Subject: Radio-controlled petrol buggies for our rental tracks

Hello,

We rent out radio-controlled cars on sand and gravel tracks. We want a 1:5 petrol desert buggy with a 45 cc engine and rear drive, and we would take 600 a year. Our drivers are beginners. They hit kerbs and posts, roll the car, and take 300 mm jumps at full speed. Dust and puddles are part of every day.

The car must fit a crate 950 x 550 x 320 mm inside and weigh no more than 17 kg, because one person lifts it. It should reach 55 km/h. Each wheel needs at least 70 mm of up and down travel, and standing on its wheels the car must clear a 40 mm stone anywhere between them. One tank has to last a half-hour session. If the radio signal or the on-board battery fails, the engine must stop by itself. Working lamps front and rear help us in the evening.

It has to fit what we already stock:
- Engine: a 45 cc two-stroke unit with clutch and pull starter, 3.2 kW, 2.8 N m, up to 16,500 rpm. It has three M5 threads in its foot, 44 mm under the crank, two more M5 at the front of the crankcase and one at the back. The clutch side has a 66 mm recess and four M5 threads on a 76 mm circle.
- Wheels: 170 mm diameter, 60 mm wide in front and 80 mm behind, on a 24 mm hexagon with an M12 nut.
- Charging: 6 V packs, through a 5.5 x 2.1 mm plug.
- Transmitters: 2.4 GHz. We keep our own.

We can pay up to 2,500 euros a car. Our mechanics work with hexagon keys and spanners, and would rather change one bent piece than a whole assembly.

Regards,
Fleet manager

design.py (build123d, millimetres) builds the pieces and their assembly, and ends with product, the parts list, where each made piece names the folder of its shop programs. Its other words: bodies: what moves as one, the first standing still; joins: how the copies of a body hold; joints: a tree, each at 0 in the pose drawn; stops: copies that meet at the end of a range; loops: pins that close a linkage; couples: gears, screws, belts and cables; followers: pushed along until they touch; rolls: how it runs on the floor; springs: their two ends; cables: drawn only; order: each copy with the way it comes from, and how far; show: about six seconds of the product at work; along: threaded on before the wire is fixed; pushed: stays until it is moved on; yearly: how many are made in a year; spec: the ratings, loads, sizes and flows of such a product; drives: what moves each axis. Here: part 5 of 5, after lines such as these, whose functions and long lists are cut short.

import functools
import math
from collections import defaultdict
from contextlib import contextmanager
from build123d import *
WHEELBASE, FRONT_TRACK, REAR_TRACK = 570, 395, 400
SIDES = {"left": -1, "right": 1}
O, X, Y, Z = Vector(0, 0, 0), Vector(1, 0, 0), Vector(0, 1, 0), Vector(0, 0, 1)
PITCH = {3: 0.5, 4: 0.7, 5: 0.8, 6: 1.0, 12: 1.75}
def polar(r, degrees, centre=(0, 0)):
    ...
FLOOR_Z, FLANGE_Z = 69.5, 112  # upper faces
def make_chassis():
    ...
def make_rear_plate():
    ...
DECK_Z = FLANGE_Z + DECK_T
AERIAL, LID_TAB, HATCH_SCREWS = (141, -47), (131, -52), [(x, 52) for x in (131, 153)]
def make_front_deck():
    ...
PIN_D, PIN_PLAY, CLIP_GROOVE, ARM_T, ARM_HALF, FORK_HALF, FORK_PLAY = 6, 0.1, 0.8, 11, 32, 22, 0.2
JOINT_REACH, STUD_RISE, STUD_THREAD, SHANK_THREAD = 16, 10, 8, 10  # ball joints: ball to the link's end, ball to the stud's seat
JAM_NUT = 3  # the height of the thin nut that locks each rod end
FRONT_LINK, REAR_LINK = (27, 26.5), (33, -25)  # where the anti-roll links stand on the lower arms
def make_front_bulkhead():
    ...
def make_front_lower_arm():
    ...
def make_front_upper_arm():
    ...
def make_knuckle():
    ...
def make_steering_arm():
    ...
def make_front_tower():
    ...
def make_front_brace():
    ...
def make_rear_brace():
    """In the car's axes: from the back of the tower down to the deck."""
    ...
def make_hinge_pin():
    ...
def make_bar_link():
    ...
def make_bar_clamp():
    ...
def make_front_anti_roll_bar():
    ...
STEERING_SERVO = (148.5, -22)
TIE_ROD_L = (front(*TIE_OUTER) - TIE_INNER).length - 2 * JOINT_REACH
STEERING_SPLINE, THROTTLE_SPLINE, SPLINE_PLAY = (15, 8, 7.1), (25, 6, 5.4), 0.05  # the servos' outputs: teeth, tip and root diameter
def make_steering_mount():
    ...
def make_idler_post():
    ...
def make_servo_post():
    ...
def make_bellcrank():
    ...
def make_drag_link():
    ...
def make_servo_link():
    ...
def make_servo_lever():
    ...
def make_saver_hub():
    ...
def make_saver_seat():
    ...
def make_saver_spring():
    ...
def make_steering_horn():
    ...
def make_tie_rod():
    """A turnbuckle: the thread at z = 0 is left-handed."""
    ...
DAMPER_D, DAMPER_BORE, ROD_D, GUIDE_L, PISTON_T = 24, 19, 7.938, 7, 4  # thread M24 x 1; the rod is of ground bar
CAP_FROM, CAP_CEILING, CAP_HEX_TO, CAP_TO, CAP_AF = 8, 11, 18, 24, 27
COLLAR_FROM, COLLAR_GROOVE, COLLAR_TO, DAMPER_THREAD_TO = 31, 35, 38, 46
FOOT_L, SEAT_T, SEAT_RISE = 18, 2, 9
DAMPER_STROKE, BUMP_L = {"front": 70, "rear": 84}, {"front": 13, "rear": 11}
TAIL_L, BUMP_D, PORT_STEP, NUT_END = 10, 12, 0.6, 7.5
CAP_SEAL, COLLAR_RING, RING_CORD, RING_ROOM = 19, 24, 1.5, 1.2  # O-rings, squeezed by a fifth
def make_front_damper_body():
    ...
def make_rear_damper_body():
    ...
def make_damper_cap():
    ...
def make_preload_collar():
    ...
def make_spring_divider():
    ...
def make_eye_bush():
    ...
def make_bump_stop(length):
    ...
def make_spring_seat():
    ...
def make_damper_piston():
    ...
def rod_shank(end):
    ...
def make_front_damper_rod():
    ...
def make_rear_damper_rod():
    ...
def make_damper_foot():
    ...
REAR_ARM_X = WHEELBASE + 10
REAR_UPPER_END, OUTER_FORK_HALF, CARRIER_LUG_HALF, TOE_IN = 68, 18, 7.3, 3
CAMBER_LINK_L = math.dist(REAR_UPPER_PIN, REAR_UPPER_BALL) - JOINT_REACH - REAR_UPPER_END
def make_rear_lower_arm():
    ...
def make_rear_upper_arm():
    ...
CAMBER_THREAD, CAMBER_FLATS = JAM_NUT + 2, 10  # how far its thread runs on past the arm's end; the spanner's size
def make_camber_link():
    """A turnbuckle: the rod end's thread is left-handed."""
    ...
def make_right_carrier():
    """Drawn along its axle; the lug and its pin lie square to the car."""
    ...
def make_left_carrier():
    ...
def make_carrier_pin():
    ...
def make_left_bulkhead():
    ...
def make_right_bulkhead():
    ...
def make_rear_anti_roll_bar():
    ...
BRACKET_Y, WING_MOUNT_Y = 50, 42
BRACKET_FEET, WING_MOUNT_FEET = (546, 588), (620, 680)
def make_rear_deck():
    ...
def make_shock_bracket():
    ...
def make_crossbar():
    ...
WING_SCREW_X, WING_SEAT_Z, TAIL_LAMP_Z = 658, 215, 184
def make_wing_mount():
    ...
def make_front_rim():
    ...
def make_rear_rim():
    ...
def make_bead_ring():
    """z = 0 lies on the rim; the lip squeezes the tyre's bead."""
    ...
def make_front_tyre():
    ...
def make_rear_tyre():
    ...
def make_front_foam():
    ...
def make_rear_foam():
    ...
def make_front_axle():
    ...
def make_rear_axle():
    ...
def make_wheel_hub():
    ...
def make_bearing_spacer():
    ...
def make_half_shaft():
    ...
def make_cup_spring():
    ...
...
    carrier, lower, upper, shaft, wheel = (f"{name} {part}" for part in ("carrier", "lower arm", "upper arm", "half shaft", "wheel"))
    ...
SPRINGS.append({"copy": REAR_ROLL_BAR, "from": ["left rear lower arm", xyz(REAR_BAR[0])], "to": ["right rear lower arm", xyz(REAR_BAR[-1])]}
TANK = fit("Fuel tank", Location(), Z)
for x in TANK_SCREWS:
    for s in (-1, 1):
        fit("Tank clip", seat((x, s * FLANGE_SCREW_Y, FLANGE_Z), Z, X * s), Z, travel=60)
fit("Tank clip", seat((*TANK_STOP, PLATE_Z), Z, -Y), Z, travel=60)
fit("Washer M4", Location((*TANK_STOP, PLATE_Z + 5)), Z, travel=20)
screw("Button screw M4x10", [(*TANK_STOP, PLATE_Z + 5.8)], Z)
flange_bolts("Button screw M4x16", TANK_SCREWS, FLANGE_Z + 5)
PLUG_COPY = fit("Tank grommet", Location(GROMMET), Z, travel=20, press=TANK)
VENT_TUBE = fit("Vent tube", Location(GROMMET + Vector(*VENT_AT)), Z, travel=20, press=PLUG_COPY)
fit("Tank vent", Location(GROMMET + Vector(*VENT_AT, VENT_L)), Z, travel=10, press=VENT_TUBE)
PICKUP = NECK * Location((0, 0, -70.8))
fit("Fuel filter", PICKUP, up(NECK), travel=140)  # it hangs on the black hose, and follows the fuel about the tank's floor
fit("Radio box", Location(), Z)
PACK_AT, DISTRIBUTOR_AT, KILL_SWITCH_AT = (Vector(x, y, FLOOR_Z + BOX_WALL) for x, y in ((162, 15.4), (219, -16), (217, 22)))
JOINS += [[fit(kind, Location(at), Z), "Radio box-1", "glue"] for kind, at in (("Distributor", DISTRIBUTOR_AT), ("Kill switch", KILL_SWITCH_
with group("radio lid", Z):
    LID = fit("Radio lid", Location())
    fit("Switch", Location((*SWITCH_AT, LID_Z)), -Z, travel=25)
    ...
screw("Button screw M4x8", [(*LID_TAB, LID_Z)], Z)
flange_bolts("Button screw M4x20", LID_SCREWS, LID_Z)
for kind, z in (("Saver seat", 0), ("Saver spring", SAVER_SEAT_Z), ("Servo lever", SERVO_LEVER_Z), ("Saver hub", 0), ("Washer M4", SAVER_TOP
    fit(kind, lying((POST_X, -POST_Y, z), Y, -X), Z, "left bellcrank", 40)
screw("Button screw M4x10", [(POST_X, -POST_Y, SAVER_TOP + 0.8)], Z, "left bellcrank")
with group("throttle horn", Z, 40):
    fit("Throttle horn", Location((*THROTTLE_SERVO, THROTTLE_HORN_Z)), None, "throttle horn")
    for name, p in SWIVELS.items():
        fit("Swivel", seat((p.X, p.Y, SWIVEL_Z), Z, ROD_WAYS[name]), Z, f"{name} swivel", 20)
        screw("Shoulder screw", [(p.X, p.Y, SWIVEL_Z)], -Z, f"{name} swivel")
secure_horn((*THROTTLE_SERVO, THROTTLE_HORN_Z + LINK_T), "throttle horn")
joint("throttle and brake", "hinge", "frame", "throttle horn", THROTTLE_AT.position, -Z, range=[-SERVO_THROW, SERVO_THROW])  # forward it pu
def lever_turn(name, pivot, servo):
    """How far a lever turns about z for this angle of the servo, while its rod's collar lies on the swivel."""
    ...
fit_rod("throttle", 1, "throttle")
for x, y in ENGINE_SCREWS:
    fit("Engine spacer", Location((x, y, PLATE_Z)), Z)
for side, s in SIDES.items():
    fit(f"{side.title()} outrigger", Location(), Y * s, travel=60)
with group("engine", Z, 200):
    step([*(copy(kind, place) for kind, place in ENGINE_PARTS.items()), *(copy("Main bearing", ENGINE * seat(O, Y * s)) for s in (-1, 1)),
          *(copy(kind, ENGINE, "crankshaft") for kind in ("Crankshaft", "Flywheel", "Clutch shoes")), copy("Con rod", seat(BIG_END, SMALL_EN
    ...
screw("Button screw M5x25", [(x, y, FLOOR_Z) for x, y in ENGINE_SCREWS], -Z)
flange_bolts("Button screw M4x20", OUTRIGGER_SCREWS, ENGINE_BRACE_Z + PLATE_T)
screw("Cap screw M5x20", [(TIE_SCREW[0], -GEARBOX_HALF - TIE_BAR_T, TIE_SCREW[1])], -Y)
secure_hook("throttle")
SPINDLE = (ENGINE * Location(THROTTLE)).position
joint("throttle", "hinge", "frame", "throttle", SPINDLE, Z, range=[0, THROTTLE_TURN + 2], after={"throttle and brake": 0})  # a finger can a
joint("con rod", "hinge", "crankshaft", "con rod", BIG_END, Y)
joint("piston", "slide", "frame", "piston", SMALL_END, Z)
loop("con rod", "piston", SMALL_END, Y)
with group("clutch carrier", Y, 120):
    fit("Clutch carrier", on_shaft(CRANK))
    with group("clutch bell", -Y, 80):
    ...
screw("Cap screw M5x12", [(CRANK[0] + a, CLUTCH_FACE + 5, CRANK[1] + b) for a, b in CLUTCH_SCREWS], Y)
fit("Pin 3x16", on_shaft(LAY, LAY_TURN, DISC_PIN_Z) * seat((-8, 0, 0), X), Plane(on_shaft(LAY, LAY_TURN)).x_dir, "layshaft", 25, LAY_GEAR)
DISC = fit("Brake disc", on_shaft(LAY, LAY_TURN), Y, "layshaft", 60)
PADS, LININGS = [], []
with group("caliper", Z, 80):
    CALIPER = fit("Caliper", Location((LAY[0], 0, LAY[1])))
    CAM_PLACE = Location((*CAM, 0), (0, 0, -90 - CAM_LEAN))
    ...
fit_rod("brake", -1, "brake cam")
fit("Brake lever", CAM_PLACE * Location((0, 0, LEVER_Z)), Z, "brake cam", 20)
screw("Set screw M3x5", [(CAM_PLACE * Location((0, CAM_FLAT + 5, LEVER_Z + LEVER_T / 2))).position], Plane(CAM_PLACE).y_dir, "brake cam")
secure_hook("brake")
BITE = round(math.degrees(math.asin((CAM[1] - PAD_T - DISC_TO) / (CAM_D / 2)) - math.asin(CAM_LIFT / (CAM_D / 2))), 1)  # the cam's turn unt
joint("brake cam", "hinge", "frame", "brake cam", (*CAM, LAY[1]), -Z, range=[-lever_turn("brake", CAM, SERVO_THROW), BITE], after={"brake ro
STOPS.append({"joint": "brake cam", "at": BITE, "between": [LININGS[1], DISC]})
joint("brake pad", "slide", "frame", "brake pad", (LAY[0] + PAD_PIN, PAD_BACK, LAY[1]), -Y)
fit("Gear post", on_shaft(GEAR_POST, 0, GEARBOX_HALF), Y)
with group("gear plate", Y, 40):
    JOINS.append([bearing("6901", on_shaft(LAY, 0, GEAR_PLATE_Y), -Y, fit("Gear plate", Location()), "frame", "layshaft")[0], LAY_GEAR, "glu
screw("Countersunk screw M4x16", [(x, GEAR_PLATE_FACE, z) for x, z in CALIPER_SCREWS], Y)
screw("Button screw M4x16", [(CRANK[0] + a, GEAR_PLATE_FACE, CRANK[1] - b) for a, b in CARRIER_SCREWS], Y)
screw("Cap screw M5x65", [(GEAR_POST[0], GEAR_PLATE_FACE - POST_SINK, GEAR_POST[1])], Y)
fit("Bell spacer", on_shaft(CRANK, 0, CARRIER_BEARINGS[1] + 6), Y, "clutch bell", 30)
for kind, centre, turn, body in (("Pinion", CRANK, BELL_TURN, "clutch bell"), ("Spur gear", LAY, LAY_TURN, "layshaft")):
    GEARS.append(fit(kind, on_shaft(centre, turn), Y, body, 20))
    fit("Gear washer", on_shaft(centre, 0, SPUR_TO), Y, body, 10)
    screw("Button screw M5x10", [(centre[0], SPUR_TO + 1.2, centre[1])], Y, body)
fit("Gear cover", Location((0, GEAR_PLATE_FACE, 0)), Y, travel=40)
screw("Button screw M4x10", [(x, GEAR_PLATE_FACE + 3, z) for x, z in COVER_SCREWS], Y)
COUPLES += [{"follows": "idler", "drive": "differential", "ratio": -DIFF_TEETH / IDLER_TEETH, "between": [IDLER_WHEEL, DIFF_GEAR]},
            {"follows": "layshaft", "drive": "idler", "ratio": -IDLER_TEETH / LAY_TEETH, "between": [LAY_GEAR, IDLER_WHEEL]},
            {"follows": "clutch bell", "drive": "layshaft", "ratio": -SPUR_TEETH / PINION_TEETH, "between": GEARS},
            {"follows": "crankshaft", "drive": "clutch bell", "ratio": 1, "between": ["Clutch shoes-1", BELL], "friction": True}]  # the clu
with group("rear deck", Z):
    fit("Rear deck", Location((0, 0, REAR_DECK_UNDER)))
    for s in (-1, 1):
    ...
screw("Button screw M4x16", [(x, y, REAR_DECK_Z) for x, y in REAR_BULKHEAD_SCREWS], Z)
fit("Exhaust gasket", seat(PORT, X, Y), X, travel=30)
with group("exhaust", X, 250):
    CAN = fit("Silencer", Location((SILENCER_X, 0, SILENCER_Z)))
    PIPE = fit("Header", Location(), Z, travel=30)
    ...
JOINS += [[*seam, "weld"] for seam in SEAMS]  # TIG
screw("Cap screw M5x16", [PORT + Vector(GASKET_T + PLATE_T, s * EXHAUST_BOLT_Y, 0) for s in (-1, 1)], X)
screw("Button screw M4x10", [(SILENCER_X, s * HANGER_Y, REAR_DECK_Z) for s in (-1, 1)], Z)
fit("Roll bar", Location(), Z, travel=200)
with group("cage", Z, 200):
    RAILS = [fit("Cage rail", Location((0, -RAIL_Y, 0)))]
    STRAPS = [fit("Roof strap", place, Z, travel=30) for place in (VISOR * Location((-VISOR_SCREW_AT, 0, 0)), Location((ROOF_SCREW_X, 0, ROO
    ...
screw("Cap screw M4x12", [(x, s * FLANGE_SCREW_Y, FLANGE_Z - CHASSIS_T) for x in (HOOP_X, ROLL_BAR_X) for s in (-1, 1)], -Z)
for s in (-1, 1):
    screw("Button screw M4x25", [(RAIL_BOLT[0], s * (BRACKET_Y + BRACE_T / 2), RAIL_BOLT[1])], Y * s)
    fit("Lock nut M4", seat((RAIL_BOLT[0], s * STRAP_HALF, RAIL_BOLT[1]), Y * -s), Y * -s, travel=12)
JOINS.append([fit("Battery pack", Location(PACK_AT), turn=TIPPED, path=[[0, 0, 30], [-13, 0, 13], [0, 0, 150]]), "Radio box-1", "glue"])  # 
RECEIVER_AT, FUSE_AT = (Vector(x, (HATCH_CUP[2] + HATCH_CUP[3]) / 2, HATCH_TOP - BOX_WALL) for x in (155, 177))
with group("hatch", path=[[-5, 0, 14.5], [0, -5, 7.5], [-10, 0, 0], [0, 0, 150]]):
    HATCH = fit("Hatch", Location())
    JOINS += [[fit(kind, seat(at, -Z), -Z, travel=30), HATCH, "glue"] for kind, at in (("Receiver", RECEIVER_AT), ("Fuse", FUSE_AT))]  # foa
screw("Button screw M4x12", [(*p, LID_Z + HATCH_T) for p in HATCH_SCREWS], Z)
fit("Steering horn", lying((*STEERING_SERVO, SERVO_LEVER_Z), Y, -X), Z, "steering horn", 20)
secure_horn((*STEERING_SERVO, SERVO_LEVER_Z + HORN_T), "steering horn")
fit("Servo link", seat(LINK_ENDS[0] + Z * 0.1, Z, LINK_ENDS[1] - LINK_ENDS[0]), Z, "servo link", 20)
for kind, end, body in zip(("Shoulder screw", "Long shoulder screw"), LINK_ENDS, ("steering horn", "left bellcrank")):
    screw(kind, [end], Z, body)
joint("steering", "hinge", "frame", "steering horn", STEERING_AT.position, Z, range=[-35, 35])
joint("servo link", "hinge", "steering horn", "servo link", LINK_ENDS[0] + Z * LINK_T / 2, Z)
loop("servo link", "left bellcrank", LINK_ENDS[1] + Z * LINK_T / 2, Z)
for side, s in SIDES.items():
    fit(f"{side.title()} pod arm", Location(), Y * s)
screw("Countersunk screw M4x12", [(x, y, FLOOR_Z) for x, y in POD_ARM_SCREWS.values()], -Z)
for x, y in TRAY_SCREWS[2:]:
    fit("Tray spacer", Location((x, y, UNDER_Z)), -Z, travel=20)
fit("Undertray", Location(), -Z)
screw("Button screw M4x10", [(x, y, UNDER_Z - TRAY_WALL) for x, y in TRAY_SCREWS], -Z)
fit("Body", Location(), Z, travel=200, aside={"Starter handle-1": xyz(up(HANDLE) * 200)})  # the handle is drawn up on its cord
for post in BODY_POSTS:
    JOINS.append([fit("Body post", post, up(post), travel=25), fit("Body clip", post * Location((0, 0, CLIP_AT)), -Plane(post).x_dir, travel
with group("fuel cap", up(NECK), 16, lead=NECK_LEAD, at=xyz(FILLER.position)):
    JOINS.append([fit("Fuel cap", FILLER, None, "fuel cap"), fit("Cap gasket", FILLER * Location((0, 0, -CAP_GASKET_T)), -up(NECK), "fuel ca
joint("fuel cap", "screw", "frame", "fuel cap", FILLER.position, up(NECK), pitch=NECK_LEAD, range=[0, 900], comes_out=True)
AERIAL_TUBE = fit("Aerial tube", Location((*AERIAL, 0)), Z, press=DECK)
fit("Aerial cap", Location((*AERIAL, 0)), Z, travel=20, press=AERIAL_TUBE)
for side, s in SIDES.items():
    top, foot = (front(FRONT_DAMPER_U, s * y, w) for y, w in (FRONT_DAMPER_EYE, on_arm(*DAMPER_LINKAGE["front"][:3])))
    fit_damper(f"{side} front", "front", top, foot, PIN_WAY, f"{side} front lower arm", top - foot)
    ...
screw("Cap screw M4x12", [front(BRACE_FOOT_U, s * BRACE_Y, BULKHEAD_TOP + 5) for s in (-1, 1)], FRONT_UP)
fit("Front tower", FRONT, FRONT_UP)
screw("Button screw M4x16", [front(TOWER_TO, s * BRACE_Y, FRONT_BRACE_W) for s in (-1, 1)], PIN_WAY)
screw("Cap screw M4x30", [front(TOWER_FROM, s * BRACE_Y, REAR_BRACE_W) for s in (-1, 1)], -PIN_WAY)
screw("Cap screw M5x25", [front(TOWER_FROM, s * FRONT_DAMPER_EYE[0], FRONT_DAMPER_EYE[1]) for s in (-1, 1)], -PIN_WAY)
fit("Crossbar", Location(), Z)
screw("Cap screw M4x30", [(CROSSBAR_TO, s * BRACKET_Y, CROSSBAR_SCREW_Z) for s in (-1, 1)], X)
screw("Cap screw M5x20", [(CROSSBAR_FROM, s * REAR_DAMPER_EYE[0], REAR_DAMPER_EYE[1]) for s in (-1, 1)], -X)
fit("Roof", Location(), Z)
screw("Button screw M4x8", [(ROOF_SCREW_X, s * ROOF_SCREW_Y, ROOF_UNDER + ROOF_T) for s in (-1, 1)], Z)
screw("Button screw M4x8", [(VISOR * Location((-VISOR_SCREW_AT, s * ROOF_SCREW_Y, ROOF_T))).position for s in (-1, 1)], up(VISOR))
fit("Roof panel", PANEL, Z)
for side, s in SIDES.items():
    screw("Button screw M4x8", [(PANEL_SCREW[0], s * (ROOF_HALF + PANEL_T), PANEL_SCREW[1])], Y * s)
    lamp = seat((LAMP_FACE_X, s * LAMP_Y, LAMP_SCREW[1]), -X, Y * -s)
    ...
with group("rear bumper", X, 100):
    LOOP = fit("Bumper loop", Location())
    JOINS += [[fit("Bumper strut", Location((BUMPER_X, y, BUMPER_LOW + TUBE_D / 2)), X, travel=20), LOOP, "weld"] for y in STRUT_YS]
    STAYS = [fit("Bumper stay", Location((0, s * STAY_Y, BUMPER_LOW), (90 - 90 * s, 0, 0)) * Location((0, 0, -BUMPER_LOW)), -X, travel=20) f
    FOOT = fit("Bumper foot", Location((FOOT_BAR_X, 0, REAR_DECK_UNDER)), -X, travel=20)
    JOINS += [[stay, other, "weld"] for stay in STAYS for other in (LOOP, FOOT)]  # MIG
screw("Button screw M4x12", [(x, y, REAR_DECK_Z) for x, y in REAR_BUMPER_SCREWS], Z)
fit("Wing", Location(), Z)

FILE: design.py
screw("Button screw M4x10", [(WING_SCREW_X, s * WING_MOUNT_Y, WING_CUP_FLOOR) for s in (-1, 1)], Z)
for side, s in SIDES.items():
    fit_wheel(f"{side} front", "front", s)
    fit_wheel(f"{side} rear", "rear", s)


def placed(kind, piece):
    return [place * piece for place in PLACES[kind]]


if __name__ == "__main__":
    assembly = Compound(children=[
        *placed("Chassis", make_chassis()),  # Chassis
        *placed("Steering mount", make_steering_mount()),  # Steering mount
        *placed("Bearing 688 inner", make_ring(8, 10.6, 5)),  # Bearing 688 inner
        *placed("Bearing 688 outer", make_ring(10.7, 16, 5)),  # Bearing 688 outer
        *placed("Countersunk screw M4x10", make_screw("ISO10642", 4, 10)),  # Countersunk screw M4x10
        *placed("Drag link", make_drag_link()),  # Drag link
        *placed("Servo post", make_servo_post()),  # Servo post
        *placed("Bellcrank", make_bellcrank()),  # Bellcrank
        *placed("Pin 3x16", make_dowel(3, 16)),  # Pin 3x16
        *placed("Shoulder screw", make_shoulder_screw(SHOULDER_L)),  # Shoulder screw
        *placed("Idler post", make_idler_post()),  # Idler post
        *placed("Front deck", make_front_deck()),  # Front deck
        *placed("Rear brace", make_rear_brace()),  # Rear brace
        *placed("Countersunk screw M4x16", make_screw("ISO10642", 4, 16)),  # Countersunk screw M4x16
        *placed("Button screw M4x16", make_screw("ISO7380", 4, 16)),  # Button screw M4x16
        *placed("Lock nut M4", make_nut(4, 7, 3.2, 5)),  # Lock nut M4
        *placed("Front bulkhead", make_front_bulkhead()),  # Front bulkhead
        *placed("Button screw M5x16", make_screw("ISO7380", 5, 16)),  # Button screw M5x16
        *placed("Front anti-roll bar", make_front_anti_roll_bar()),  # Front anti-roll bar
        *placed("Bar clamp", make_bar_clamp()),  # Bar clamp
        *placed("Button screw M4x12", make_screw("ISO7380", 4, 12)),  # Button screw M4x12
        *placed("Left-hand socket", make_ball_socket()),  # Left-hand socket
        *placed("Left-hand stud", make_ball_stud()),  # Left-hand stud
        *placed("Left-hand nut", make_nut(6, 10, JAM_NUT)),  # Left-hand nut
        *placed("Tie rod", make_tie_rod()),  # Tie rod
        *placed("Ball socket", make_ball_socket()),  # Ball socket
        *placed("Ball stud", make_ball_stud()),  # Ball stud
        *placed("Thin nut M6", make_nut(6, 10, JAM_NUT)),  # Thin nut M6
        *placed("Steering arm", make_steering_arm()),  # Steering arm
        *placed("Knuckle", make_knuckle()),  # Knuckle
        *placed("Front axle", make_front_axle()),  # Front axle
        *placed("Bearing 6901 inner", make_ring(12, 15.8, 6)),  # Bearing 6901 inner
        *placed("Bearing 6901 outer", make_ring(15.9, 24, 6)),  # Bearing 6901 outer
        *placed("Bearing spacer", make_bearing_spacer()),  # Bearing spacer
        *placed("Wheel hub", make_wheel_hub()),  # Wheel hub
        *placed("Pin 4x20", make_dowel(4, 20)),  # Pin 4x20
        *placed("Front lower arm", make_front_lower_arm()),  # Front lower arm
        *placed("Front upper arm", make_front_upper_arm()),  # Front upper arm
        *placed("Bar link", make_bar_link()),  # Bar link
        *placed("Button screw M4x25", make_screw("ISO7380", 4, 25)),  # Button screw M4x25
        *placed("Hinge pin", make_hinge_pin()),  # Hinge pin
        *placed("E-clip", make_e_clip()),  # E-clip
        *placed("Front bumper", make_front_bumper()),  # Front bumper
        *placed("Tapping screw 4.2x13", make_screw("TAPPING", 4.2, 13)),  # Tapping screw 4.2x13
        *placed("Nose", make_nose()),  # Nose
        *placed("Button screw M4x8", make_screw("ISO7380", 4, 8)),  # Button screw M4x8
        *placed("Rear plate", make_rear_plate()),  # Rear plate
        *placed("Countersunk screw M4x8", make_screw("ISO10642", 4, 8)),  # Countersunk screw M4x8
        *placed("Left gearbox half", make_left_gearbox_half()),  # Left gearbox half
        *placed("Pin 4x12", make_dowel(4, DOWEL_L)),  # Pin 4x12
        *placed("Differential case", make_diff_case()),  # Differential case
        *placed("Bearing 6803 inner", make_ring(17, 19.9, 5)),  # Bearing 6803 inner
        *placed("Bearing 6803 outer", make_ring(20, 26, 5)),  # Bearing 6803 outer
        *placed("Drive cup", make_drive_cup()),  # Drive cup
        *placed("Stem seal", make_o_ring(*STEM_SEAL)),  # Stem seal
        *placed("Side shim", make_ring(*SIDE_SHIM)),  # Side shim
        *placed("Side gear", make_side_gear()),  # Side gear
        *placed("Washer M4", make_ring(4.3, 9, 0.8)),  # Washer M4
        *placed("Spider pin", make_spider_pin()),  # Spider pin
        *placed("Planet gear", make_planet_gear()),  # Planet gear
        *placed("Planet shim", make_ring(*PLANET_SHIM)),  # Planet shim
        *placed("Differential gasket", make_diff_gasket()),  # Differential gasket
        *placed("Differential lid", make_diff_lid()),  # Differential lid
        *placed("Countersunk screw M3x10", make_screw("ISO10642", 3, 10)),  # Countersunk screw M3x10
        *placed("Idler gear", make_idler_gear()),  # Idler gear
        *placed("Layshaft", make_layshaft()),  # Layshaft
        *placed("Right gearbox half", make_right_gearbox_half()),  # Right gearbox half
        *placed("Cap screw M4x20", make_screw("ISO4762", 4, 20)),  # Cap screw M4x20
        *placed("Countersunk screw M4x12", make_screw("ISO10642", 4, 12)),  # Countersunk screw M4x12
        *placed("Left bulkhead", make_left_bulkhead()),  # Left bulkhead
        *placed("Right bulkhead", make_right_bulkhead()),  # Right bulkhead
        *placed("Rear anti-roll bar", make_rear_anti_roll_bar()),  # Rear anti-roll bar
        *placed("Cup buffer", make_o_ring(10, 3)),  # Cup buffer
        *placed("Half shaft", make_half_shaft()),  # Half shaft
        *placed("Pin 4x22", make_dowel(4, 22)),  # Pin 4x22
        *placed("Rear lower arm", make_rear_lower_arm()),  # Rear lower arm
        *placed("Left carrier", make_left_carrier()),  # Left carrier
        *placed("Rear axle", make_rear_axle()),  # Rear axle
        *placed("Cup spring", make_cup_spring()),  # Cup spring
        *placed("Camber link", make_camber_link()),  # Camber link
        *placed("Rear upper arm", make_rear_upper_arm()),  # Rear upper arm
        *placed("Carrier pin", make_carrier_pin()),  # Carrier pin
        *placed("Boot", make_boot()),  # Boot
        *placed("Right carrier", make_right_carrier()),  # Right carrier
        *placed("Fuel tank", make_tank()),  # Fuel tank
        *placed("Tank clip", make_tank_clip()),  # Tank clip
        *placed("Button screw M4x10", make_screw("ISO7380", 4, 10)),  # Button screw M4x10
        *placed("Tank grommet", make_tank_grommet()),  # Tank grommet
        *placed("Vent tube", make_vent_tube()),  # Vent tube
        *placed("Tank vent", make_tank_vent()),  # Tank vent
        *placed("Fuel filter", make_fuel_filter()),  # Fuel filter
        *placed("Radio box", make_radio_box()),  # Radio box
        *placed("Distributor", make_socketed(DISTRIBUTOR, (-9, 9, -16, 0))),  # Distributor
        *placed("Kill switch", make_block(KILL_SWITCH, 2)),  # Kill switch
        *placed("Radio lid", make_radio_lid()),  # Radio lid
        *placed("Switch", make_toggle_switch()),  # Switch
        *placed("Switch nut", make_panel_nut(6)),  # Switch nut
        *placed("Charge socket", make_charge_socket()),  # Charge socket
        *placed("Socket nut", make_panel_nut(8)),  # Socket nut
        *placed("Lead grommet", make_lead_grommet()),  # Lead grommet
        *placed("Steering servo", make_servo_case(STEERING_CASE, STEERING_SHAFT_AT, STEERING_LUGS, STEERING_DROP, STEERING_SPLINE)),  # Steering servo
        *placed("Steering servo output", make_servo_output(STEERING_SPLINE, *STEERING_OUTPUT)),  # Steering servo output
        *placed("Throttle servo", make_servo_case(THROTTLE_CASE, THROTTLE_SHAFT_AT, THROTTLE_LUGS, FLANGE_DROP, THROTTLE_SPLINE)),  # Throttle servo
        *placed("Throttle servo output", make_servo_output(THROTTLE_SPLINE, *THROTTLE_OUTPUT)),  # Throttle servo output
        *placed("Tapping screw 2.9x9.5", make_screw("TAPPING", 2.9, 9.5)),  # Tapping screw 2.9x9.5
        *placed("Button screw M4x20", make_screw("ISO7380", 4, 20)),  # Button screw M4x20
        *placed("Saver seat", make_saver_seat()),  # Saver seat
        *placed("Saver spring", make_saver_spring()),  # Saver spring
        *placed("Servo lever", make_servo_lever()),  # Servo lever
        *placed("Saver hub", make_saver_hub()),  # Saver hub
        *placed("Throttle horn", make_throttle_horn()),  # Throttle horn
        *placed("Swivel", make_swivel()),  # Swivel
        *placed("Horn washer", make_ring(3.2, 9, 0.8)),  # Horn washer
        *placed("Button screw M3x8", make_screw("ISO7380", 3, 8)),  # Button screw M3x8
        *placed("Throttle rod", make_throttle_rod()),  # Throttle rod
        *placed("Spring collar", make_spring_collar()),  # Spring collar
        *placed("Set screw M3x3", make_screw("ISO4026", 3, 3)),  # Set screw M3x3
        *placed("Throttle spring", make_throttle_spring()),  # Throttle spring
        *placed("Rod collar", make_rod_collar()),  # Rod collar
        *placed("Engine spacer", make_engine_spacer()),  # Engine spacer
        *placed("Left outrigger", make_left_outrigger()),  # Left outrigger
        *placed("Right outrigger", make_right_outrigger()),  # Right outrigger
        *placed("Crankcase", make_crankcase()),  # Crankcase
        *placed("Cylinder", make_cylinder()),  # Cylinder
        *placed("Fan cover", make_fan_cover()),  # Fan cover
        *placed("Cylinder shroud", make_cylinder_shroud()),  # Cylinder shroud
        *placed("Recoil starter", make_recoil_starter()),  # Recoil starter
        *placed("Starter handle", make_starter_handle()),  # Starter handle
        *placed("Ignition coil", make_ignition_coil()),  # Ignition coil
        *placed("Spark plug", make_spark_plug()),  # Spark plug
        *placed("Plug cap", make_plug_cap()),  # Plug cap
        *placed("Stop button", make_stop_button()),  # Stop button
        *placed("Intake block", make_intake_block()),  # Intake block
        *placed("Carburettor", make_carburettor()),  # Carburettor
        *placed("Filter base", make_filter_base()),  # Filter base
        *placed("Filter foam", make_filter_foam()),  # Filter foam
        *placed("Filter cap", make_filter_cap()),  # Filter cap
        *placed("Main bearing", make_main_bearing()),  # Main bearing
        *placed("Crankshaft", make_crankshaft()),  # Crankshaft
        *placed("Flywheel", make_flywheel()),  # Flywheel
        *placed("Clutch shoes", make_clutch_shoes()),  # Clutch shoes
        *placed("Con rod", make_con_rod()),  # Con rod
        *placed("Piston", make_piston()),  # Piston
        *placed("Throttle lever", make_throttle_lever()),  # Throttle lever
        *placed("Engine brace", make_engine_brace()),  # Engine brace
        *placed("Cap screw M5x16", make_screw("ISO4762", 5, 16)),  # Cap screw M5x16
        *placed("Engine tie", make_engine_tie()),  # Engine tie
        *placed("Cap screw M5x20", make_screw("ISO4762", 5, 20)),  # Cap screw M5x20
        *placed("Button screw M5x25", make_screw("ISO7380", 5, 25)),  # Button screw M5x25
        *placed("Lock nut M3", make_nut(3, 5.5, 2.4, 4)),  # Lock nut M3
        *placed("Clutch carrier", make_clutch_carrier()),  # Clutch carrier
        *placed("Clutch bell", make_clutch_bell()),  # Clutch bell
        *placed("Cap screw M5x12", make_screw("ISO4762", 5, 12)),  # Cap screw M5x12
        *placed("Brake disc", make_brake_disc()),  # Brake disc
        *placed("Caliper", make_caliper()),  # Caliper
        *placed("Brake cam", make_brake_cam()),  # Brake cam
        *placed("Brake pad", make_brake_pad()),  # Brake pad
        *placed("Brake lining", make_brake_lining()),  # Brake lining
        *placed("Pin 3x28", make_dowel(3, 28)),  # Pin 3x28
        *placed("Hexagon bolt M4x12", make_hexagon_bolt(4, 12, 7, 2.8)),  # Hexagon bolt M4x12
        *placed("Thin nut M4", make_nut(4, 7, 2)),  # Thin nut M4
        *placed("Brake rod", make_brake_rod()),  # Brake rod
        *placed("Brake spring", make_brake_spring()),  # Brake spring
        *placed("Brake lever", make_brake_lever()),  # Brake lever
        *placed("Set screw M3x5", make_screw("ISO4026", 3, 5)),  # Set screw M3x5
        *placed("Gear post", make_gear_post()),  # Gear post
        *placed("Gear plate", make_gear_plate()),  # Gear plate
        *placed("Cap screw M5x65", make_screw("ISO4762", 5, 65)),  # Cap screw M5x65
        *placed("Bell spacer", make_bell_spacer()),  # Bell spacer
        *placed("Pinion", make_pinion()),  # Pinion
        *placed("Gear washer", make_ring(5.3, 15, 1.2)),  # Gear washer
        *placed("Button screw M5x10", make_screw("ISO7380", 5, 10)),  # Button screw M5x10
        *placed("Spur gear", make_spur_gear()),  # Spur gear
        *placed("Gear cover", make_gear_cover()),  # Gear cover
        *placed("Rear deck", make_rear_deck()),  # Rear deck
        *placed("Shock bracket", make_shock_bracket()),  # Shock bracket
        *placed("Wing mount", make_wing_mount()),  # Wing mount
        *placed("Tail lamp", make_led()),  # Tail lamp
        *placed("Exhaust gasket", make_exhaust_gasket()),  # Exhaust gasket

        *placed("Silencer", make_silencer()),  # Silencer
        *placed("Header", make_header()),  # Header
        *placed("Exhaust flange", make_exhaust_flange()),  # Exhaust flange
        *placed("Baffle", make_baffle()),  # Baffle
        *placed("Silencer end", make_silencer_end()),  # Silencer end
        *placed("Hanger", make_hanger()),  # Hanger
        *placed("Riser", make_riser()),  # Riser
        *placed("Outlet cap", make_outlet_cap()),  # Outlet cap
        *placed("Outlet", make_outlet()),  # Outlet
        *placed("Exhaust mount", make_bobbin()),  # Exhaust mount
        *placed("Roll bar", make_roll_bar()),  # Roll bar
        *placed("Cage rail", make_cage_rail()),  # Cage rail
        *placed("Roof strap", make_roof_strap()),  # Roof strap
        *placed("Cage leg", make_cage_leg()),  # Cage leg
        *placed("Rail eye", make_rail_eye()),  # Rail eye
        *placed("Lamp bracket", make_lamp_bracket()),  # Lamp bracket
        *placed("Cap screw M4x12", make_screw("ISO4762", 4, 12)),  # Cap screw M4x12
        *placed("Battery pack", make_pack()),  # Battery pack
        *placed("Hatch", make_hatch()),  # Hatch
        *placed("Receiver", make_socketed(RECEIVER, (4, 11, -9, 9))),  # Receiver
        *placed("Fuse", make_block(FUSE, 2)),  # Fuse
        *placed("Steering horn", make_steering_horn()),  # Steering horn
        *placed("Servo link", make_servo_link()),  # Servo link
        *placed("Long shoulder screw", make_shoulder_screw(LONG_SHOULDER_L)),  # Long shoulder screw
        *placed("Left pod arm", make_left_pod_arm()),  # Left pod arm
        *placed("Right pod arm", make_right_pod_arm()),  # Right pod arm
        *placed("Tray spacer", make_tray_spacer()),  # Tray spacer
        *placed("Undertray", make_undertray()),  # Undertray
        *placed("Body", make_body()),  # Body
        *placed("Body post", make_body_post()),  # Body post
        *placed("Body clip", make_body_clip()),  # Body clip
        *placed("Fuel cap", make_fuel_cap()),  # Fuel cap
        *placed("Cap gasket", make_ring(22, 33, CAP_GASKET_T)),  # Cap gasket
        *placed("Aerial tube", make_aerial_tube()),  # Aerial tube
        *placed("Aerial cap", make_aerial_cap()),  # Aerial cap
        *placed("Front damper body", make_front_damper_body()),  # Front damper body
        *placed("Rod seal", make_o_ring(8, 2)),  # Rod seal
        *placed("Front damper rod", make_front_damper_rod()),  # Front damper rod
        *placed("Damper piston", make_damper_piston()),  # Damper piston
        *placed("Lock nut M5", make_nut(5, 8, 4.7, 6.2)),  # Lock nut M5
        *placed("Preload collar", make_preload_collar()),  # Preload collar
        *placed("Collar ring", make_o_ring(COLLAR_RING, RING_CORD)),  # Collar ring
        *placed("Damper cap", make_damper_cap()),  # Damper cap
        *placed("Cap seal", make_o_ring(CAP_SEAL, RING_CORD)),  # Cap seal
        *placed("Front tender spring", make_front_tender_spring()),  # Front tender spring
        *placed("Spring divider", make_spring_divider()),  # Spring divider
        *placed("Front spring", make_front_spring()),  # Front spring
        *placed("Front bump stop", make_bump_stop(BUMP_L["front"])),  # Front bump stop
        *placed("Front bellows", make_front_bellows()),  # Front bellows
        *placed("Spring seat", make_spring_seat()),  # Spring seat
        *placed("Damper foot", make_damper_foot()),  # Damper foot
        *placed("Eye bush", make_eye_bush()),  # Eye bush
        *placed("Cap screw M5x30", make_screw("ISO4762", 5, 30)),  # Cap screw M5x30
        *placed("Rear damper body", make_rear_damper_body()),  # Rear damper body
        *placed("Rear damper rod", make_rear_damper_rod()),  # Rear damper rod
        *placed("Rear tender spring", make_rear_tender_spring()),  # Rear tender spring
        *placed("Rear spring", make_rear_spring()),  # Rear spring
        *placed("Rear bump stop", make_bump_stop(BUMP_L["rear"])),  # Rear bump stop
        *placed("Rear bellows", make_rear_bellows()),  # Rear bellows
        *placed("Cap screw M5x25", make_screw("ISO4762", 5, 25)),  # Cap screw M5x25
        *placed("Front brace", make_front_brace()),  # Front brace
        *placed("Front tower", make_front_tower()),  # Front tower
        *placed("Cap screw M4x30", make_screw("ISO4762", 4, 30)),  # Cap screw M4x30
        *placed("Crossbar", make_crossbar()),  # Crossbar
        *placed("Roof", make_roof()),  # Roof
        *placed("Roof panel", make_roof_panel()),  # Roof panel
        *placed("Lamp housing", make_lamp_housing()),  # Lamp housing
        *placed("Lamp board", make_lamp_board()),  # Lamp board
        *placed("Reflector", make_reflector()),  # Reflector
        *placed("Cable tie", make_cable_tie()),  # Cable tie
        *placed("Bumper loop", make_bumper_loop()),  # Bumper loop
        *placed("Bumper strut", make_bumper_strut()),  # Bumper strut
        *placed("Bumper stay", make_bumper_stay()),  # Bumper stay
        *placed("Bumper foot", make_bumper_foot()),  # Bumper foot
        *placed("Wing", make_wing()),  # Wing
        *placed("Front rim", make_front_rim()),  # Front rim
        *placed("Front tyre", make_front_tyre()),  # Front tyre
        *placed("Front foam", make_front_foam()),  # Front foam
        *placed("Bead ring", make_bead_ring()),  # Bead ring
        *placed("Wheel nut", make_dome_nut()),  # Wheel nut
        *placed("Rear rim", make_rear_rim()),  # Rear rim
        *placed("Rear tyre", make_rear_tyre()),  # Rear tyre
        *placed("Rear foam", make_rear_foam()),  # Rear foam
    ])


# ---------------------------------------------------------------- the product
def made(material, finish, *kinds, **more):
    return {kind: {"folder": kind.lower().replace(" ", "_").replace("-", "_"), "material": material, "finish": finish, **more} for kind in kinds}


def bought(name, material, finish, **grams):
    return {kind.replace("_", " "): {"bought": name, "material": material, "finish": finish, "grams": g} for kind, g in grams.items()}


def thread(d, start, way, length, male=False, pitch=None):
    return {"male": male, "d": d, "pitch": pitch or PITCH[d], "from": xyz(start), "to": xyz(Vector(start) + Vector(way) * length)}


def standard_name(kind):
    """The catalogue's name of a standard part."""
    family, *words = kind.split()
    heads = {"Cap": "ISO4762", "Button": "ISO7380", "Countersunk": "ISO10642", "Tapping": "TAPPING", "Set": "ISO4026", "Hexagon": "ISO4017", "Lock": "ISO10511", "Thin": "ISO4035", "Washer": "ISO7089"}
    return f"BEARING {words[0]}" if family == "Bearing" else f"{heads[family]} {words[-1]}"


ALLOY, STEEL, NYLON = "aluminium 6061-T6", "alloy steel 42CrMo4", "PA6-GF30"
BLACK, BRONZE = "black plastic", "#6b6558 paint"
ENGINE_UNIT = "two-stroke petrol engine 45 cc 3.2 kW with recoil starter, magneto, carburettor, air filter and centrifugal clutch"
STEERING_UNIT, THROTTLE_UNIT = "digital metal-geared servo 6 V 75 kg cm", "digital metal-geared servo 6 V 25 kg cm"
ROD_END_UNIT, LEFT_ROD_END_UNIT = "ball joint M6 with M5 stud", "ball joint M6 left-hand with M5 stud"

PIECES = {
    **made("aluminium 5052-H32", BRONZE, "Chassis"),
    **made(ALLOY, BRONZE, "Rear plate", "Engine brace"),
    **made("aluminium 5052-H32", "aluminium", "Rear deck", "Drag link", "Servo link", "Roof panel"),
    **made(ALLOY, "aluminium", "Front deck", "Front lower arm", "Front upper arm", "Knuckle", "Steering arm", "Front tower", "Front brace", "Rear brace", "Steering mount", "Bellcrank",
           "Servo lever", "Saver seat", "Steering horn", "Throttle horn", "Swivel", "Rod collar", "Spring collar", "Tie rod", "Bar clamp", "Damper cap", "Preload collar", "Spring seat", "Rear lower arm",
           "Left carrier", "Right carrier", "Left bulkhead", "Right bulkhead", "Shock bracket", "Crossbar", "Wing mount", "Wheel hub", "Bearing spacer", "Left gearbox half", "Right gearbox half",
           "Differential lid", "Clutch carrier", "Bell spacer", "Gear post", "Gear plate", "Caliper", "Brake lever", "Engine spacer", "Engine tie", "Tank clip", "Roof", "Lamp housing", "Reflector",
           "Left outrigger", "Right outrigger", "Left pod arm", "Right pod arm", "Tray spacer"),
    **made(ALLOY, "black paint", "Front bulkhead", "Rear upper arm", "Damper foot", "Bar link", "Body post"),
    **made(ALLOY, BRONZE, "Front damper body", "Rear damper body"),
    **made("acetal (POM)", BLACK, "Damper piston", "Spring divider"),
    **made(STEEL, "chrome", "Front damper rod", "Rear damper rod"),
    **made(STEEL, "blackened steel", "Hinge pin", "Carrier pin", "Idler post", "Servo post", "Brake cam", "Front axle", "Rear axle", "Half shaft", "Drive cup", "Layshaft", "Idler gear",
           "Differential case", "Spider pin", "Pinion", "Spur gear", "Clutch bell", "Saver hub"),
    **made(STEEL, "zinc steel", "Camber link"),
    **made("case-hardening steel 16MnCr5", "steel", "Side gear", "Planet gear"),
    **made("stainless steel 420", "stainless steel", "Brake disc"),
    **made("mild steel S235", "steel", "Brake pad"),
    **made("stainless steel 304", "stainless steel", "Eye bush", "Throttle spring", "Brake spring"),
    **made("spring steel", "black paint", "Front spring", "Rear spring", "Front tender spring", "Rear tender spring"),
    **made("spring steel", "blackened steel", "Saver spring", "Cup spring"),
    **made("spring steel", "blackened steel", "Front anti-roll bar", "Rear anti-roll bar", flexible=True),
    **made("stainless steel 304", "stainless steel", "Throttle rod", "Brake rod", "Cage leg", "Cage rail", "Rail eye", "Lamp bracket", "Roof strap", "Header", "Riser", "Exhaust flange", "Silencer", "Silencer end",
           "Baffle", "Outlet", "Outlet cap", "Hanger"),
    **made("mild steel S235", "black paint", "Roll bar", "Bumper loop", "Bumper stay", "Bumper strut", "Bumper foot"),
    **made(NYLON, BLACK, "Front rim", "Rear rim", "Bead ring", "Gear cover", "Radio box", "Radio lid", "Hatch"),
    **made("PA6", BLACK, "Wing", "Front bumper", "Fuel cap"),
    **made("rubber NR", "black rubber", "Front tyre", "Rear tyre"),
    **made("rubber NBR", "black rubber", "Boot", "Differential gasket"),
    **made("foam", "dark grey plastic", "Front foam", "Rear foam"),
    **made("PC", BLACK, "Body", "Nose"),
    **made("HDPE", BLACK, "Undertray"),
    **made("HDPE", "white plastic", "Fuel tank"),
    **made("FR4", "white plastic", "Lamp board"),
    **bought(ENGINE_UNIT, "aluminium A380", "aluminium", Crankcase=430, Cylinder=440, Piston=55, Flywheel=250, Carburettor=120),
    **bought(ENGINE_UNIT, "steel C45", "steel", Crankshaft=340, Con_rod=35, Main_bearing=25, Clutch_shoes=150, Spark_plug=20, Throttle_lever=6, Ignition_coil=120),
    **bought(ENGINE_UNIT, NYLON, BLACK, Fan_cover=110, Cylinder_shroud=55, Recoil_starter=120, Starter_handle=15, Filter_base=25, Filter_cap=15),
    **bought(ENGINE_UNIT, NYLON, "#d8321e plastic", Plug_cap=15, Stop_button=6),
    **bought(ENGINE_UNIT, "bakelite", "#7a5330 plastic", Intake_block=20),
    **bought(ENGINE_UNIT, "foam", "#333333 plastic", Filter_foam=10),
    **bought(STEERING_UNIT, NYLON, BLACK, Steering_servo=195), **bought(STEERING_UNIT, "steel C45", "steel", Steering_servo_output=5),
    **bought(THROTTLE_UNIT, NYLON, BLACK, Throttle_servo=60), **bought(THROTTLE_UNIT, "steel C45", "steel", Throttle_servo_output=3),
    **bought(ROD_END_UNIT, "steel C45", "zinc steel", Ball_stud=7, Ball_socket=9),
    **{f"Left-hand {part}": {"bought": LEFT_ROD_END_UNIT, "material": "steel C45", "finish": "zinc steel", "grams": g} for part, g in (("stud", 7), ("socket", 9))},
    "Left-hand nut": {"bought": "thin nut M6 left-hand, DIN 439", "material": "steel C45", "finish": "zinc steel", "grams": 1.4},
    **{f"Pin {d}x{length}": {"bought": f"hardened parallel pin ISO 8734 {d} x {length}", "material": "bearing steel 100Cr6", "finish": "steel", "grams": round(0.00617 * d * d * length, 1)}
       for d, length in ((3, 16), (3, 28), (4, 12), (4, 20), (4, 22))},
    **bought("NiMH pack 6 V 4500 mAh, five sub-C cells, with XT30 socket", "PVC", "dark grey plastic", Battery_pack=330),
    **bought("2.4 GHz fail-safe receiver 6 V, four channels", "ABS", BLACK, Receiver=9),
    **bought("servo power distributor 6 V 15 A, with two 8 A servo outlets and four lamp outlets behind a self-resetting 1 A fuse", "ABS", BLACK, Distributor=16),
    **bought("fail-safe engine kill switch 6 V, which earths the ignition when power or signal is lost", "ABS", BLACK, Kill_switch=6),
    **bought("shoulder screw 5 x 3.3 M4", "steel C45", "blackened steel", Shoulder_screw=2),
    **bought("shoulder screw 5 x 6.8 M4", "steel C45", "blackened steel", Long_shoulder_screw=2.5),
    **bought("washer 3.2 x 9 x 0.8 ISO 7093", "mild steel S235", "zinc steel", Horn_washer=0.4),
    **bought("hardened shim 10 x 16 x 0.2 DIN 988", "spring steel", "steel", Side_shim=0.2),
    **bought("hardened shim 4 x 8 x 0.3 DIN 988", "spring steel", "steel", Planet_shim=0.1),
    **bought("moulded brake lining 11 x 12 x 1.5, friction 0.4, to 350 C", "bakelite", "#7a5330 plastic", Brake_lining=0.4),
    **bought("silicone bobbin mount 15 x 15, M4 stud and M4 socket, to 250 C", "silicone", "black rubber", Exhaust_mount=6),
    **bought("washer 5.3 x 15 x 1.2 ISO 7093", "mild steel S235", "zinc steel", Gear_washer=1.5),
    **bought("body clip, 1.4 mm wire", "spring steel", "black paint", Body_clip=1),
    **bought("fuel line grommet 14 mm, three ways", "rubber NBR", "black rubber", Tank_grommet=3),
    **bought("petrol hose 4 x 2", "TPE", "#d9c92a plastic", Vent_tube=0.9),
    **bought("one-way tank vent with barb for 2 mm hose", "acetal (POM)", "white plastic", Tank_vent=0.6),
    **bought("weighted felt fuel filter 12 x 25", "felt", "white plastic", Fuel_filter=8),
    **bought("flat gasket 22 x 33 x 1.5", "rubber NBR", "black rubber", Cap_gasket=1),
    **bought("steel-cored exhaust gasket for the 45 cc engine, 0.8 mm", "mild steel S235", "blackened steel", Exhaust_gasket=2),
    **bought("cable tie 2.5 mm", "PA6", "#d8d8d8 plastic", Cable_tie=0.2),
    **bought("oval cable grommet 17 x 4.6 for a 3 mm wall", "rubber NBR", "black rubber", Lead_grommet=0.5),
    **bought("in-line holder with mini blade fuse 10 A", "PA6", BLACK, Fuse=6),
    **bought("panel nut M8 x 1", "brass C360", "zinc steel", Socket_nut=0.7),
    **bought("aerial tube 4 x 2", "PP", "#e8c81e plastic", Aerial_tube=1),
    **bought("aerial tube cap 4 mm", "rubber NBR", "black rubber", Aerial_cap=0.3),
    **bought("red LED 5 mm 6 V with built-in resistor", "acrylic", "#c0281e plastic", Tail_lamp=0.3),
    **bought("two-pole toggle switch 2 x 6 A with M6 x 0.75 bush", "ABS", BLACK, Switch=4),
    **bought("panel nut M6 x 0.75", "brass C360", "zinc steel", Switch_nut=0.5),
    **bought("damper bellows 16 x 12, 55 long", "rubber NBR", "black rubber", Front_bellows=4),
    **bought("damper bellows 16 x 12, 70 long", "rubber NBR", "black rubber", Rear_bellows=5),
    **bought("rubber bump stop 7.5 x 12, 13 long", "rubber NBR", "black rubber", Front_bump_stop=1),
    **bought("rubber bump stop 7.5 x 12, 11 long", "rubber NBR", "black rubber", Rear_bump_stop=0.8),
    "Cap seal": {"bought": "ORING 19x1.5"}, "Collar ring": {"bought": "ORING 24x1.5"}, "Charge socket": {"bought": "JACK 5.5x2.1"},
    "Stem seal": {"bought": "ORING 10x1.5"}, "Cup buffer": {"bought": "ORING 10x3"}, "Rod seal": {"bought": "ORING 8x2"}, "E-clip": {"bought": "DIN6799 5"}, "Wheel nut": {"bought": "DIN1587 M12"},
}
PIECES.update({kind: {"bought": standard_name(kind)} for kind in PLACES if kind not in PIECES})
PIECES["Body clip"]["flexible"] = PIECES["Cable tie"]["flexible"] = True
PIECES["Tapping screw 2.9x9.5"]["finish"] = "blackened steel"
PIECES["Wheel nut"]["finish"] = BRONZE

ROD_END_THREAD, LEFT_HAND = thread(6, (SOCKET_NECK, 0, 0), X, JOINT_REACH + SHANK_THREAD - SOCKET_NECK, True), {"left": True}
THREADS = {
    **{kind: [thread(5, (0, 0, -STUD_RISE), -Z, STUD_THREAD, True)] for kind in ("Ball stud", "Left-hand stud")},
    "Ball socket": [ROD_END_THREAD], "Left-hand socket": [{**ROD_END_THREAD, **LEFT_HAND}], "Left-hand nut": [{**thread(6, O, Z, JAM_NUT), **LEFT_HAND}],
    "Exhaust mount": [thread(4, O, -Z, BOBBIN_STUD, True), thread(4, (0, 0, BOBBIN_L), -Z, 6.5)],
    "Switch": [thread(6, (0, 0, -LID_T), Z, 5 + LID_T, True, 0.75)],
    "Switch nut": [thread(6, O, Z, 2, pitch=0.75)],
    "Socket nut": [thread(8, O, Z, 2, pitch=1)],
    **{kind: [thread(4, O, -Z, 6, True)] for kind in ("Shoulder screw", "Long shoulder screw")},
    "Steering servo output": [thread(3, (0, 0, STEERING_OUTPUT[1]), -Z, SPLINE_THREAD)],
    "Throttle servo output": [thread(3, (0, 0, THROTTLE_OUTPUT[1]), -Z, SPLINE_THREAD)],
    "Crankcase": [*(thread(5, p, Z, 14) for p in ENGINE_FEET + LUG_HOLES), thread(5, BOSS_HOLE, -X, 12), *(thread(5, (x, FLANGE_Y, z), -Y, 7) for x, z in CLUTCH_SCREWS)],
    "Cylinder": [thread(5, (EXHAUST_FACE, s * EXHAUST_BOLT_Y, EXHAUST_Z), -X, 14) for s in (-1, 1)],
    "Damper cap": [thread(DAMPER_D, (0, 0, CAP_TO), -Z, CAP_TO - CAP_CEILING, pitch=1)],
    "Preload collar": [thread(DAMPER_D, (0, 0, COLLAR_FROM), Z, COLLAR_TO + 2 - COLLAR_FROM, pitch=1)],
    "Damper foot": [thread(6, (0, 0, FOOT_L), -Z, TAIL_L + 1.5)],
    "Camber link": [thread(6, (0, 0, CAMBER_THREAD), -Z, SHANK_THREAD + CAMBER_THREAD, True), {**thread(6, (0, 0, CAMBER_LINK_L), -Z, SHANK_THREAD + 2.5), **LEFT_HAND}],
    "Tie rod": [{**thread(6, O, Z, SHANK_THREAD + 3), **LEFT_HAND}, thread(6, (0, 0, TIE_ROD_L), -Z, SHANK_THREAD + 3)],
    "Rear upper arm": [thread(6, (REAR_UPPER_END, WHEELBASE - REAR_ARM_X, 0), -X, SHANK_THREAD + 2)],
    "Bar link": [thread(4, (0, 0, -1.5), -Z, 7.5, True)],
    "Front lower arm": [thread(4, (*FRONT_LINK, ARM_T / 2), -Z, ARM_T)],
    "Rear lower arm": [thread(4, (*REAR_LINK, ARM_T / 2), -Z, ARM_T)],
    **{f"{side.title()} pod arm": [thread(4, post.position, -up(post), 8.5)] for side, post in REAR_POSTS.items()},
    "Body post": [thread(4, (0, 0, -1.5), -Z, 6.5, True)],
    **{f"{side.title()} outrigger": [thread(4, body_post(s).position, -up(body_post(s)), 10)] for side, s in SIDES.items()},
}
for which in DAMPER_LINKAGE:
    THREADS[f"{which.title()} damper body"] = [thread(DAMPER_D, (0, 0, CAP_CEILING), Z, DAMPER_THREAD_TO - CAP_CEILING, True, 1)]
    THREADS[f"{which.title()} damper rod"] = [thread(6, (0, 0, -1.5), -Z, TAIL_L + SEAT_T - 1.5, True), thread(5, (0, 0, rod_shank(which) + PISTON_T), Z, NUT_END, True)]
for kind, threads in THREADS.items():
    PIECES[kind]["threads"] = threads


def cable(d, finish, *points):
    """A cable on the frame, running smoothly through these points."""
    p = [Vector(q) for q in points]
    ways = [((p[min(k + 1, len(p) - 1)] - q).normalized() if k < len(p) - 1 else O) + ((q - p[k - 1]).normalized() if k else O) for k, q in enumerate(p)]
    return {"d": d, "finish": finish, "through": [["frame", xyz(q), xyz(way.normalized())] for q, way in zip(p, ways)]}


def outlet(k, row):
    """A socket of the distributor."""
    return DISTRIBUTOR_AT + Vector(k, -3 - 5 * row, DISTRIBUTOR[2] - 5)


def from_hatch(y):
    """From one of the receiver's sockets, over the pack and down behind it."""
    x = RECEIVER_AT.X + 8
    return [(x, y, RECEIVER_AT.Z - RECEIVER[2] + 5), (x + 1.5, y, 120.5), (x + 9, y, 117.5), (186, y, 114.5), (198, y, 100)]


def through_lid(lane):
    """Up through the lid's grommet, side by side."""
    x, y = LEAD_HOLE[0], LEAD_HOLE[1] + lane
    return [(x, y - 1, 104), (x, y, DECK_Z - 4), (x, y, LID_Z + 2)]


def out_of_box(k, lane):
    return [outlet(k, 0), outlet(k, 0) + Vector(-1.5, 1.5, 7.5), (205, -6 + lane / 2, 91), *through_lid(lane)]


def on_engine(*points):
    return [ENGINE.position + Vector(p) for p in points]


def to_pillar(s, dz):
    """From the grommet, clear of the horns, to the foot of a pillar."""
    return [(202 - dz, 29, 130), (202, 48, 140 + dz)] if s > 0 else [(202.5, 0, 130 - dz / 2), (203, -24, 135 + dz), (204, -46, 146 + dz)]


def lamp_lead(s):
    y, z = s * LAMP_Y, LAMP_SCREW[1]
    return [*out_of_box(2 * s, 2.2 * s), *to_pillar(s, 0), (226, s * 51, 162), (262, s * 54, 168), (280, s * 64, 177), (274, y, z), (266, y, z), (246, y, z), (LAMP_FACE_X - BOARD_SEAT, y, z + s * LAMP_LEAD[1])]


def tail_lead(s):
    """Up a pillar and along the inside of the cage rail."""
    y, (_, b) = s * (RAIL_Y - LEAD_OFF), WING_MOUNT_FEET
    pillar, slope = ([(x, y, z) for along in (-12, 0, 12) for x, z in [polar(along, angle, at)]] for at, angle in TIES)
    return [*out_of_box(6 * s, 4.2 * s), *to_pillar(s, 3), (222, s * 43, 167), (244, s * 34, 184), *pillar, (325, s * 34, 235), (348, s * 34, 243), (400, s * 34, 236), (470, s * 34, 244), *slope,
            (565, s * 28, 215), (620, s * 32, 195), (b - 4, s * 30, TAIL_LAMP_Z), (b + 3, s * 35, TAIL_LAMP_Z), (b + 3, s * (WING_MOUNT_Y - 1.5), TAIL_LAMP_Z)]

# Supply, 6 V from the 4500 mAh pack: XT30 socket -> fuse (10 A) -> switch (both poles, 12 A) -> distributor (15 A) -> socket. The charge socket lies across pack and fuse, ahead of the switch.
# The distributor's 8 A outlets feed the steering servo (5 A at stall) and the throttle and brake servo (2.5 A); behind its 1 A fuse lie the two lamp boards (0.1 A each) and the two tail lamps (0.02 A each).
# Channels 1 and 2 of the receiver bring it the servos' signals, and through their leads the receiver draws 0.1 A; channel 3 works the kill switch. Each servo holds its own driver and potentiometer.
# When the signal is lost, the receiver shuts the throttle and brakes. When signal or supply is lost, the kill switch, which lies across the stop button, stops the engine.
# Fuel: filter -> black hose -> carburettor; its primer returns through the yellow hose, and the vent lets air in. The two hoses are listed as cables
# Ignition: the flywheel's magnets feed the coil, and the plug lead the spark plug
PLUS, MINUS = (PACK_AT + PACK_SOCKET + Y * y for y in (2.5, -2.5))
FUSE_IN, FUSE_OUT = (FUSE_AT + Vector(0, y, -FUSE[2]) for y in (-10, 10))
SWITCH_IN, SWITCH_OUT = (Vector(SWITCH_AT[0] + x, SWITCH_AT[1] + 2.4, LID_Z - 18) for x in (4, -4))
SOCKET_PLUS, SOCKET_MINUS = (Vector(SOCKET_AT[0] + x, SOCKET_AT[1], LID_Z - 13) for x in (-1.5, 1.5))
CABLES = [
    cable(2.4, "red rubber", PLUS, PLUS + Z * 7, (141, 12, 116), (152, 12, 117.5), (170, 12.5, 117.5), FUSE_IN),
    cable(2.4, "red rubber", FUSE_OUT, (183, 34, 116.5), (198, 33, 100), (203, 26, 88), (214, 8, 88.5), (225, -8, 89.5), (223, -21, 95), SWITCH_IN),
    cable(2.4, "red rubber", SWITCH_OUT, (211, -28, 93), outlet(-7, 2)),
    cable(2.4, "black rubber", MINUS, MINUS + Z * 7, (141, 6, 116), (152, 5, 117.5), (176, 4, 117.5), (186, 3, 114.5), (198, 1, 100), (204, -8, 92), (210, -19, 91), outlet(-7, 1)),
    cable(1.6, "red rubber", SOCKET_PLUS, (223, -27, 100), SWITCH_IN),
    cable(1.6, "black rubber", SOCKET_MINUS, (228, -28, 96), outlet(7, 2)),
    cable(2.6, "black rubber", outlet(-2, 2), (215, -29, 90), (208, -30, 96), (STEERING_SERVO[0] + STEERING_CASE[0] - STEERING_SHAFT_AT, STEERING_SERVO[1] - 6, 97)),
    cable(2, "black rubber", outlet(7, 1), (225, -22, 92), (THROTTLE_SERVO[0], THROTTLE_SERVO[1] + THROTTLE_SHAFT_AT - THROTTLE_CASE[0], 99)),
    *(cable(2, "black rubber", *from_hatch(y), (201, y - 8, 91), (207, y - 26, 89), outlet(k, 1) + Vector(-1.5, 2, 8), outlet(k, 1)) for y, k in ((18, -2), (22, 2))),
    cable(2, "black rubber", *from_hatch(26), (203, 26, 87), KILL_SWITCH_AT + Vector(-8, 4, KILL_SWITCH[2])),
    cable(1.6, "black rubber", KILL_SWITCH_AT + Vector(-8, -4, KILL_SWITCH[2]), (205, 13, 89), *through_lid(-6.2), (202.5, -2, 127), (203, -24, 131), (212, -50, 131), (240, -64, 131), (290, -66, 131),
          (312, -75, 119), (345, -78, 119), (380, -82, 125), (396, -74, 146), (400, -67, 176), *on_engine((-46, -60, 62))),
    *(cable(2, "black rubber", *lamp_lead(s)) for s in (-1, 1)),
    *(cable(1.6, "red rubber", *tail_lead(s)) for s in (-1, 1)),
    cable(1, "black rubber", *from_hatch(30)[:-1], (196, 28, 103), (202, 20, 100), *through_lid(0)[1:], (201.5, 2, 132), (200, -20, 139), (190, -40, 137), (177, -48, 122),
          (168, -48, 108), (150, AERIAL[1], 103), *((*AERIAL, z) for z in (109, FLANGE_Z, AERIAL_TOP))),
    cable(5, "black rubber", *on_engine((12, -46, 62), (22, -56, 68), (24, -57, 80), (24, -57, 92), (34, -48, 109)), *((ENGINE * PLUG * Location((0, y, 44))).position for y in (-34, -24))),
    cable(1.6, "black rubber", *on_engine((-39, -60, 70), (-30, -60, 70), (-12, -46, 66))),
    cable(4.5, "#d9c92a plastic", *(GROMMET + Vector(0, 3, z) for z in (-12, 7, 12)), (260, -1, 180), (264, 17, 216), (300, 27, 229), (355, 27, 223), *on_engine((-72, 24, 82), CARB_NIPPLES[1])),
    cable(4.5, "black rubber", (PICKUP * Location((0, 0, 25))).position, (315, -8, 103), (285, -14, 108), *(GROMMET + Vector(0, -3, z) for z in (-16, -9, 7, 11)), (270, -34, 170), (310, -46, 174), (362, -44, 178),
          *on_engine((-72, -28, 54), CARB_NIPPLES[0])),
]

ENGINE_WATTS, ENGINE_RPM, ENGINE_TORQUE = 3200, 11000, 2.8  # its most power and the speed at which it gives it; its most torque, in N m
AXLE_TORQUE = round(ENGINE_TORQUE * OVERALL_RATIO, 1)
RUN = [(0.2, 4, 0, 1), (0.3, 11, 0, 8), (0.4, 20, 0, 30), (0.5, 30, 15, 75), (0.5, SERVO_THROW, 30, 135), (0.6, 30, 0, 210), (0.6, 20, -30, 275), (0.6, 11, 0, 330),
       (0.2, 4, 0, 345), (0.15, 0, 0, 355), (0.15, -10, 0, 360), (0.7, -SERVO_THROW, 0, 360, 18), (0.7, 0, 0, 360)]


def controls(servo):
    """The servo with its two levers: the throttle stops at idle, and the brake cam where the pads bite."""
    return {"throttle and brake": servo, "throttle": lever_turn("throttle", tuple(SPINDLE)[:2], max(servo, 0)), "brake cam": min(-lever_turn("brake", CAM, servo), BITE)}


def driving(seconds, servo, turn, axle, bump=0):
    wishbones = {f"{side} {which} suspension": bump + (which == "front") * max(s * turn, 0) / 3 for side, s in SIDES.items() for which in DAMPER_LINKAGE}
    return {"move": {**controls(servo), "steering": turn, "differential": -axle, **wishbones}, "seconds": seconds, "steady": not bump}


product = {
    "name": "1:5 petrol desert buggy, 45 cc, rear drive, radio-controlled",
    "yearly": 600,
    "pieces": PIECES,
    "bodies": dict(BODIES),
    "joins": JOINS,
    "joints": JOINTS,
    "stops": STOPS,
    "loops": LOOPS,
    "couples": COUPLES,
    "followers": [{"joint": "brake pad", "between": [PADS[1], BRAKE_CAM_COPY], "pushed": True}],
    "springs": SPRINGS,
    "rolls": {"along": [-1, 0, 0], "wheels": WHEELS, "driven_by": "left rear wheel"},
    # The engine is listed at its most power, 42 km/h; with less torque it runs on to 16,500 rpm, 63 km/h. The servos are sold by stall torque
    "drives": [{"joint": "differential", "by": ["Crankcase-1", "Crankshaft-1"], "rated": round(ENGINE_WATTS / (ENGINE_RPM * math.pi / 30) * OVERALL_RATIO, 1), "peak": AXLE_TORQUE,
                "speed": round(6 * ENGINE_RPM / OVERALL_RATIO)},
               {"joint": "steering", "by": ["Steering servo-1", "Steering servo output-1"], "rated": 4.9, "peak": 7.4, "speed": 375},
               {"joint": "throttle and brake", "by": ["Throttle servo-1", "Throttle servo output-1"], "rated": 1.65, "peak": 2.5, "speed": 375}],
    "cables": CABLES,
    "order": STEPS[0],
    "show": [{"light": True, "seconds": 0.3}, *(driving(*row) for row in RUN)],
    "spec": {"size": [852, 490, 281], "grams": 14000, "volts": 6, "loads": [{"joint": "differential", "newton_metres": AXLE_TORQUE}],
             "flows": [{"of": "exhaust gas", "bar": 0.2, "in": xyz(PORT + X * 8), "out": xyz((place * Location((0, 0, 6))).position), "bore": 8} for place in PLACES["Outlet cap"][1::2]]},
}
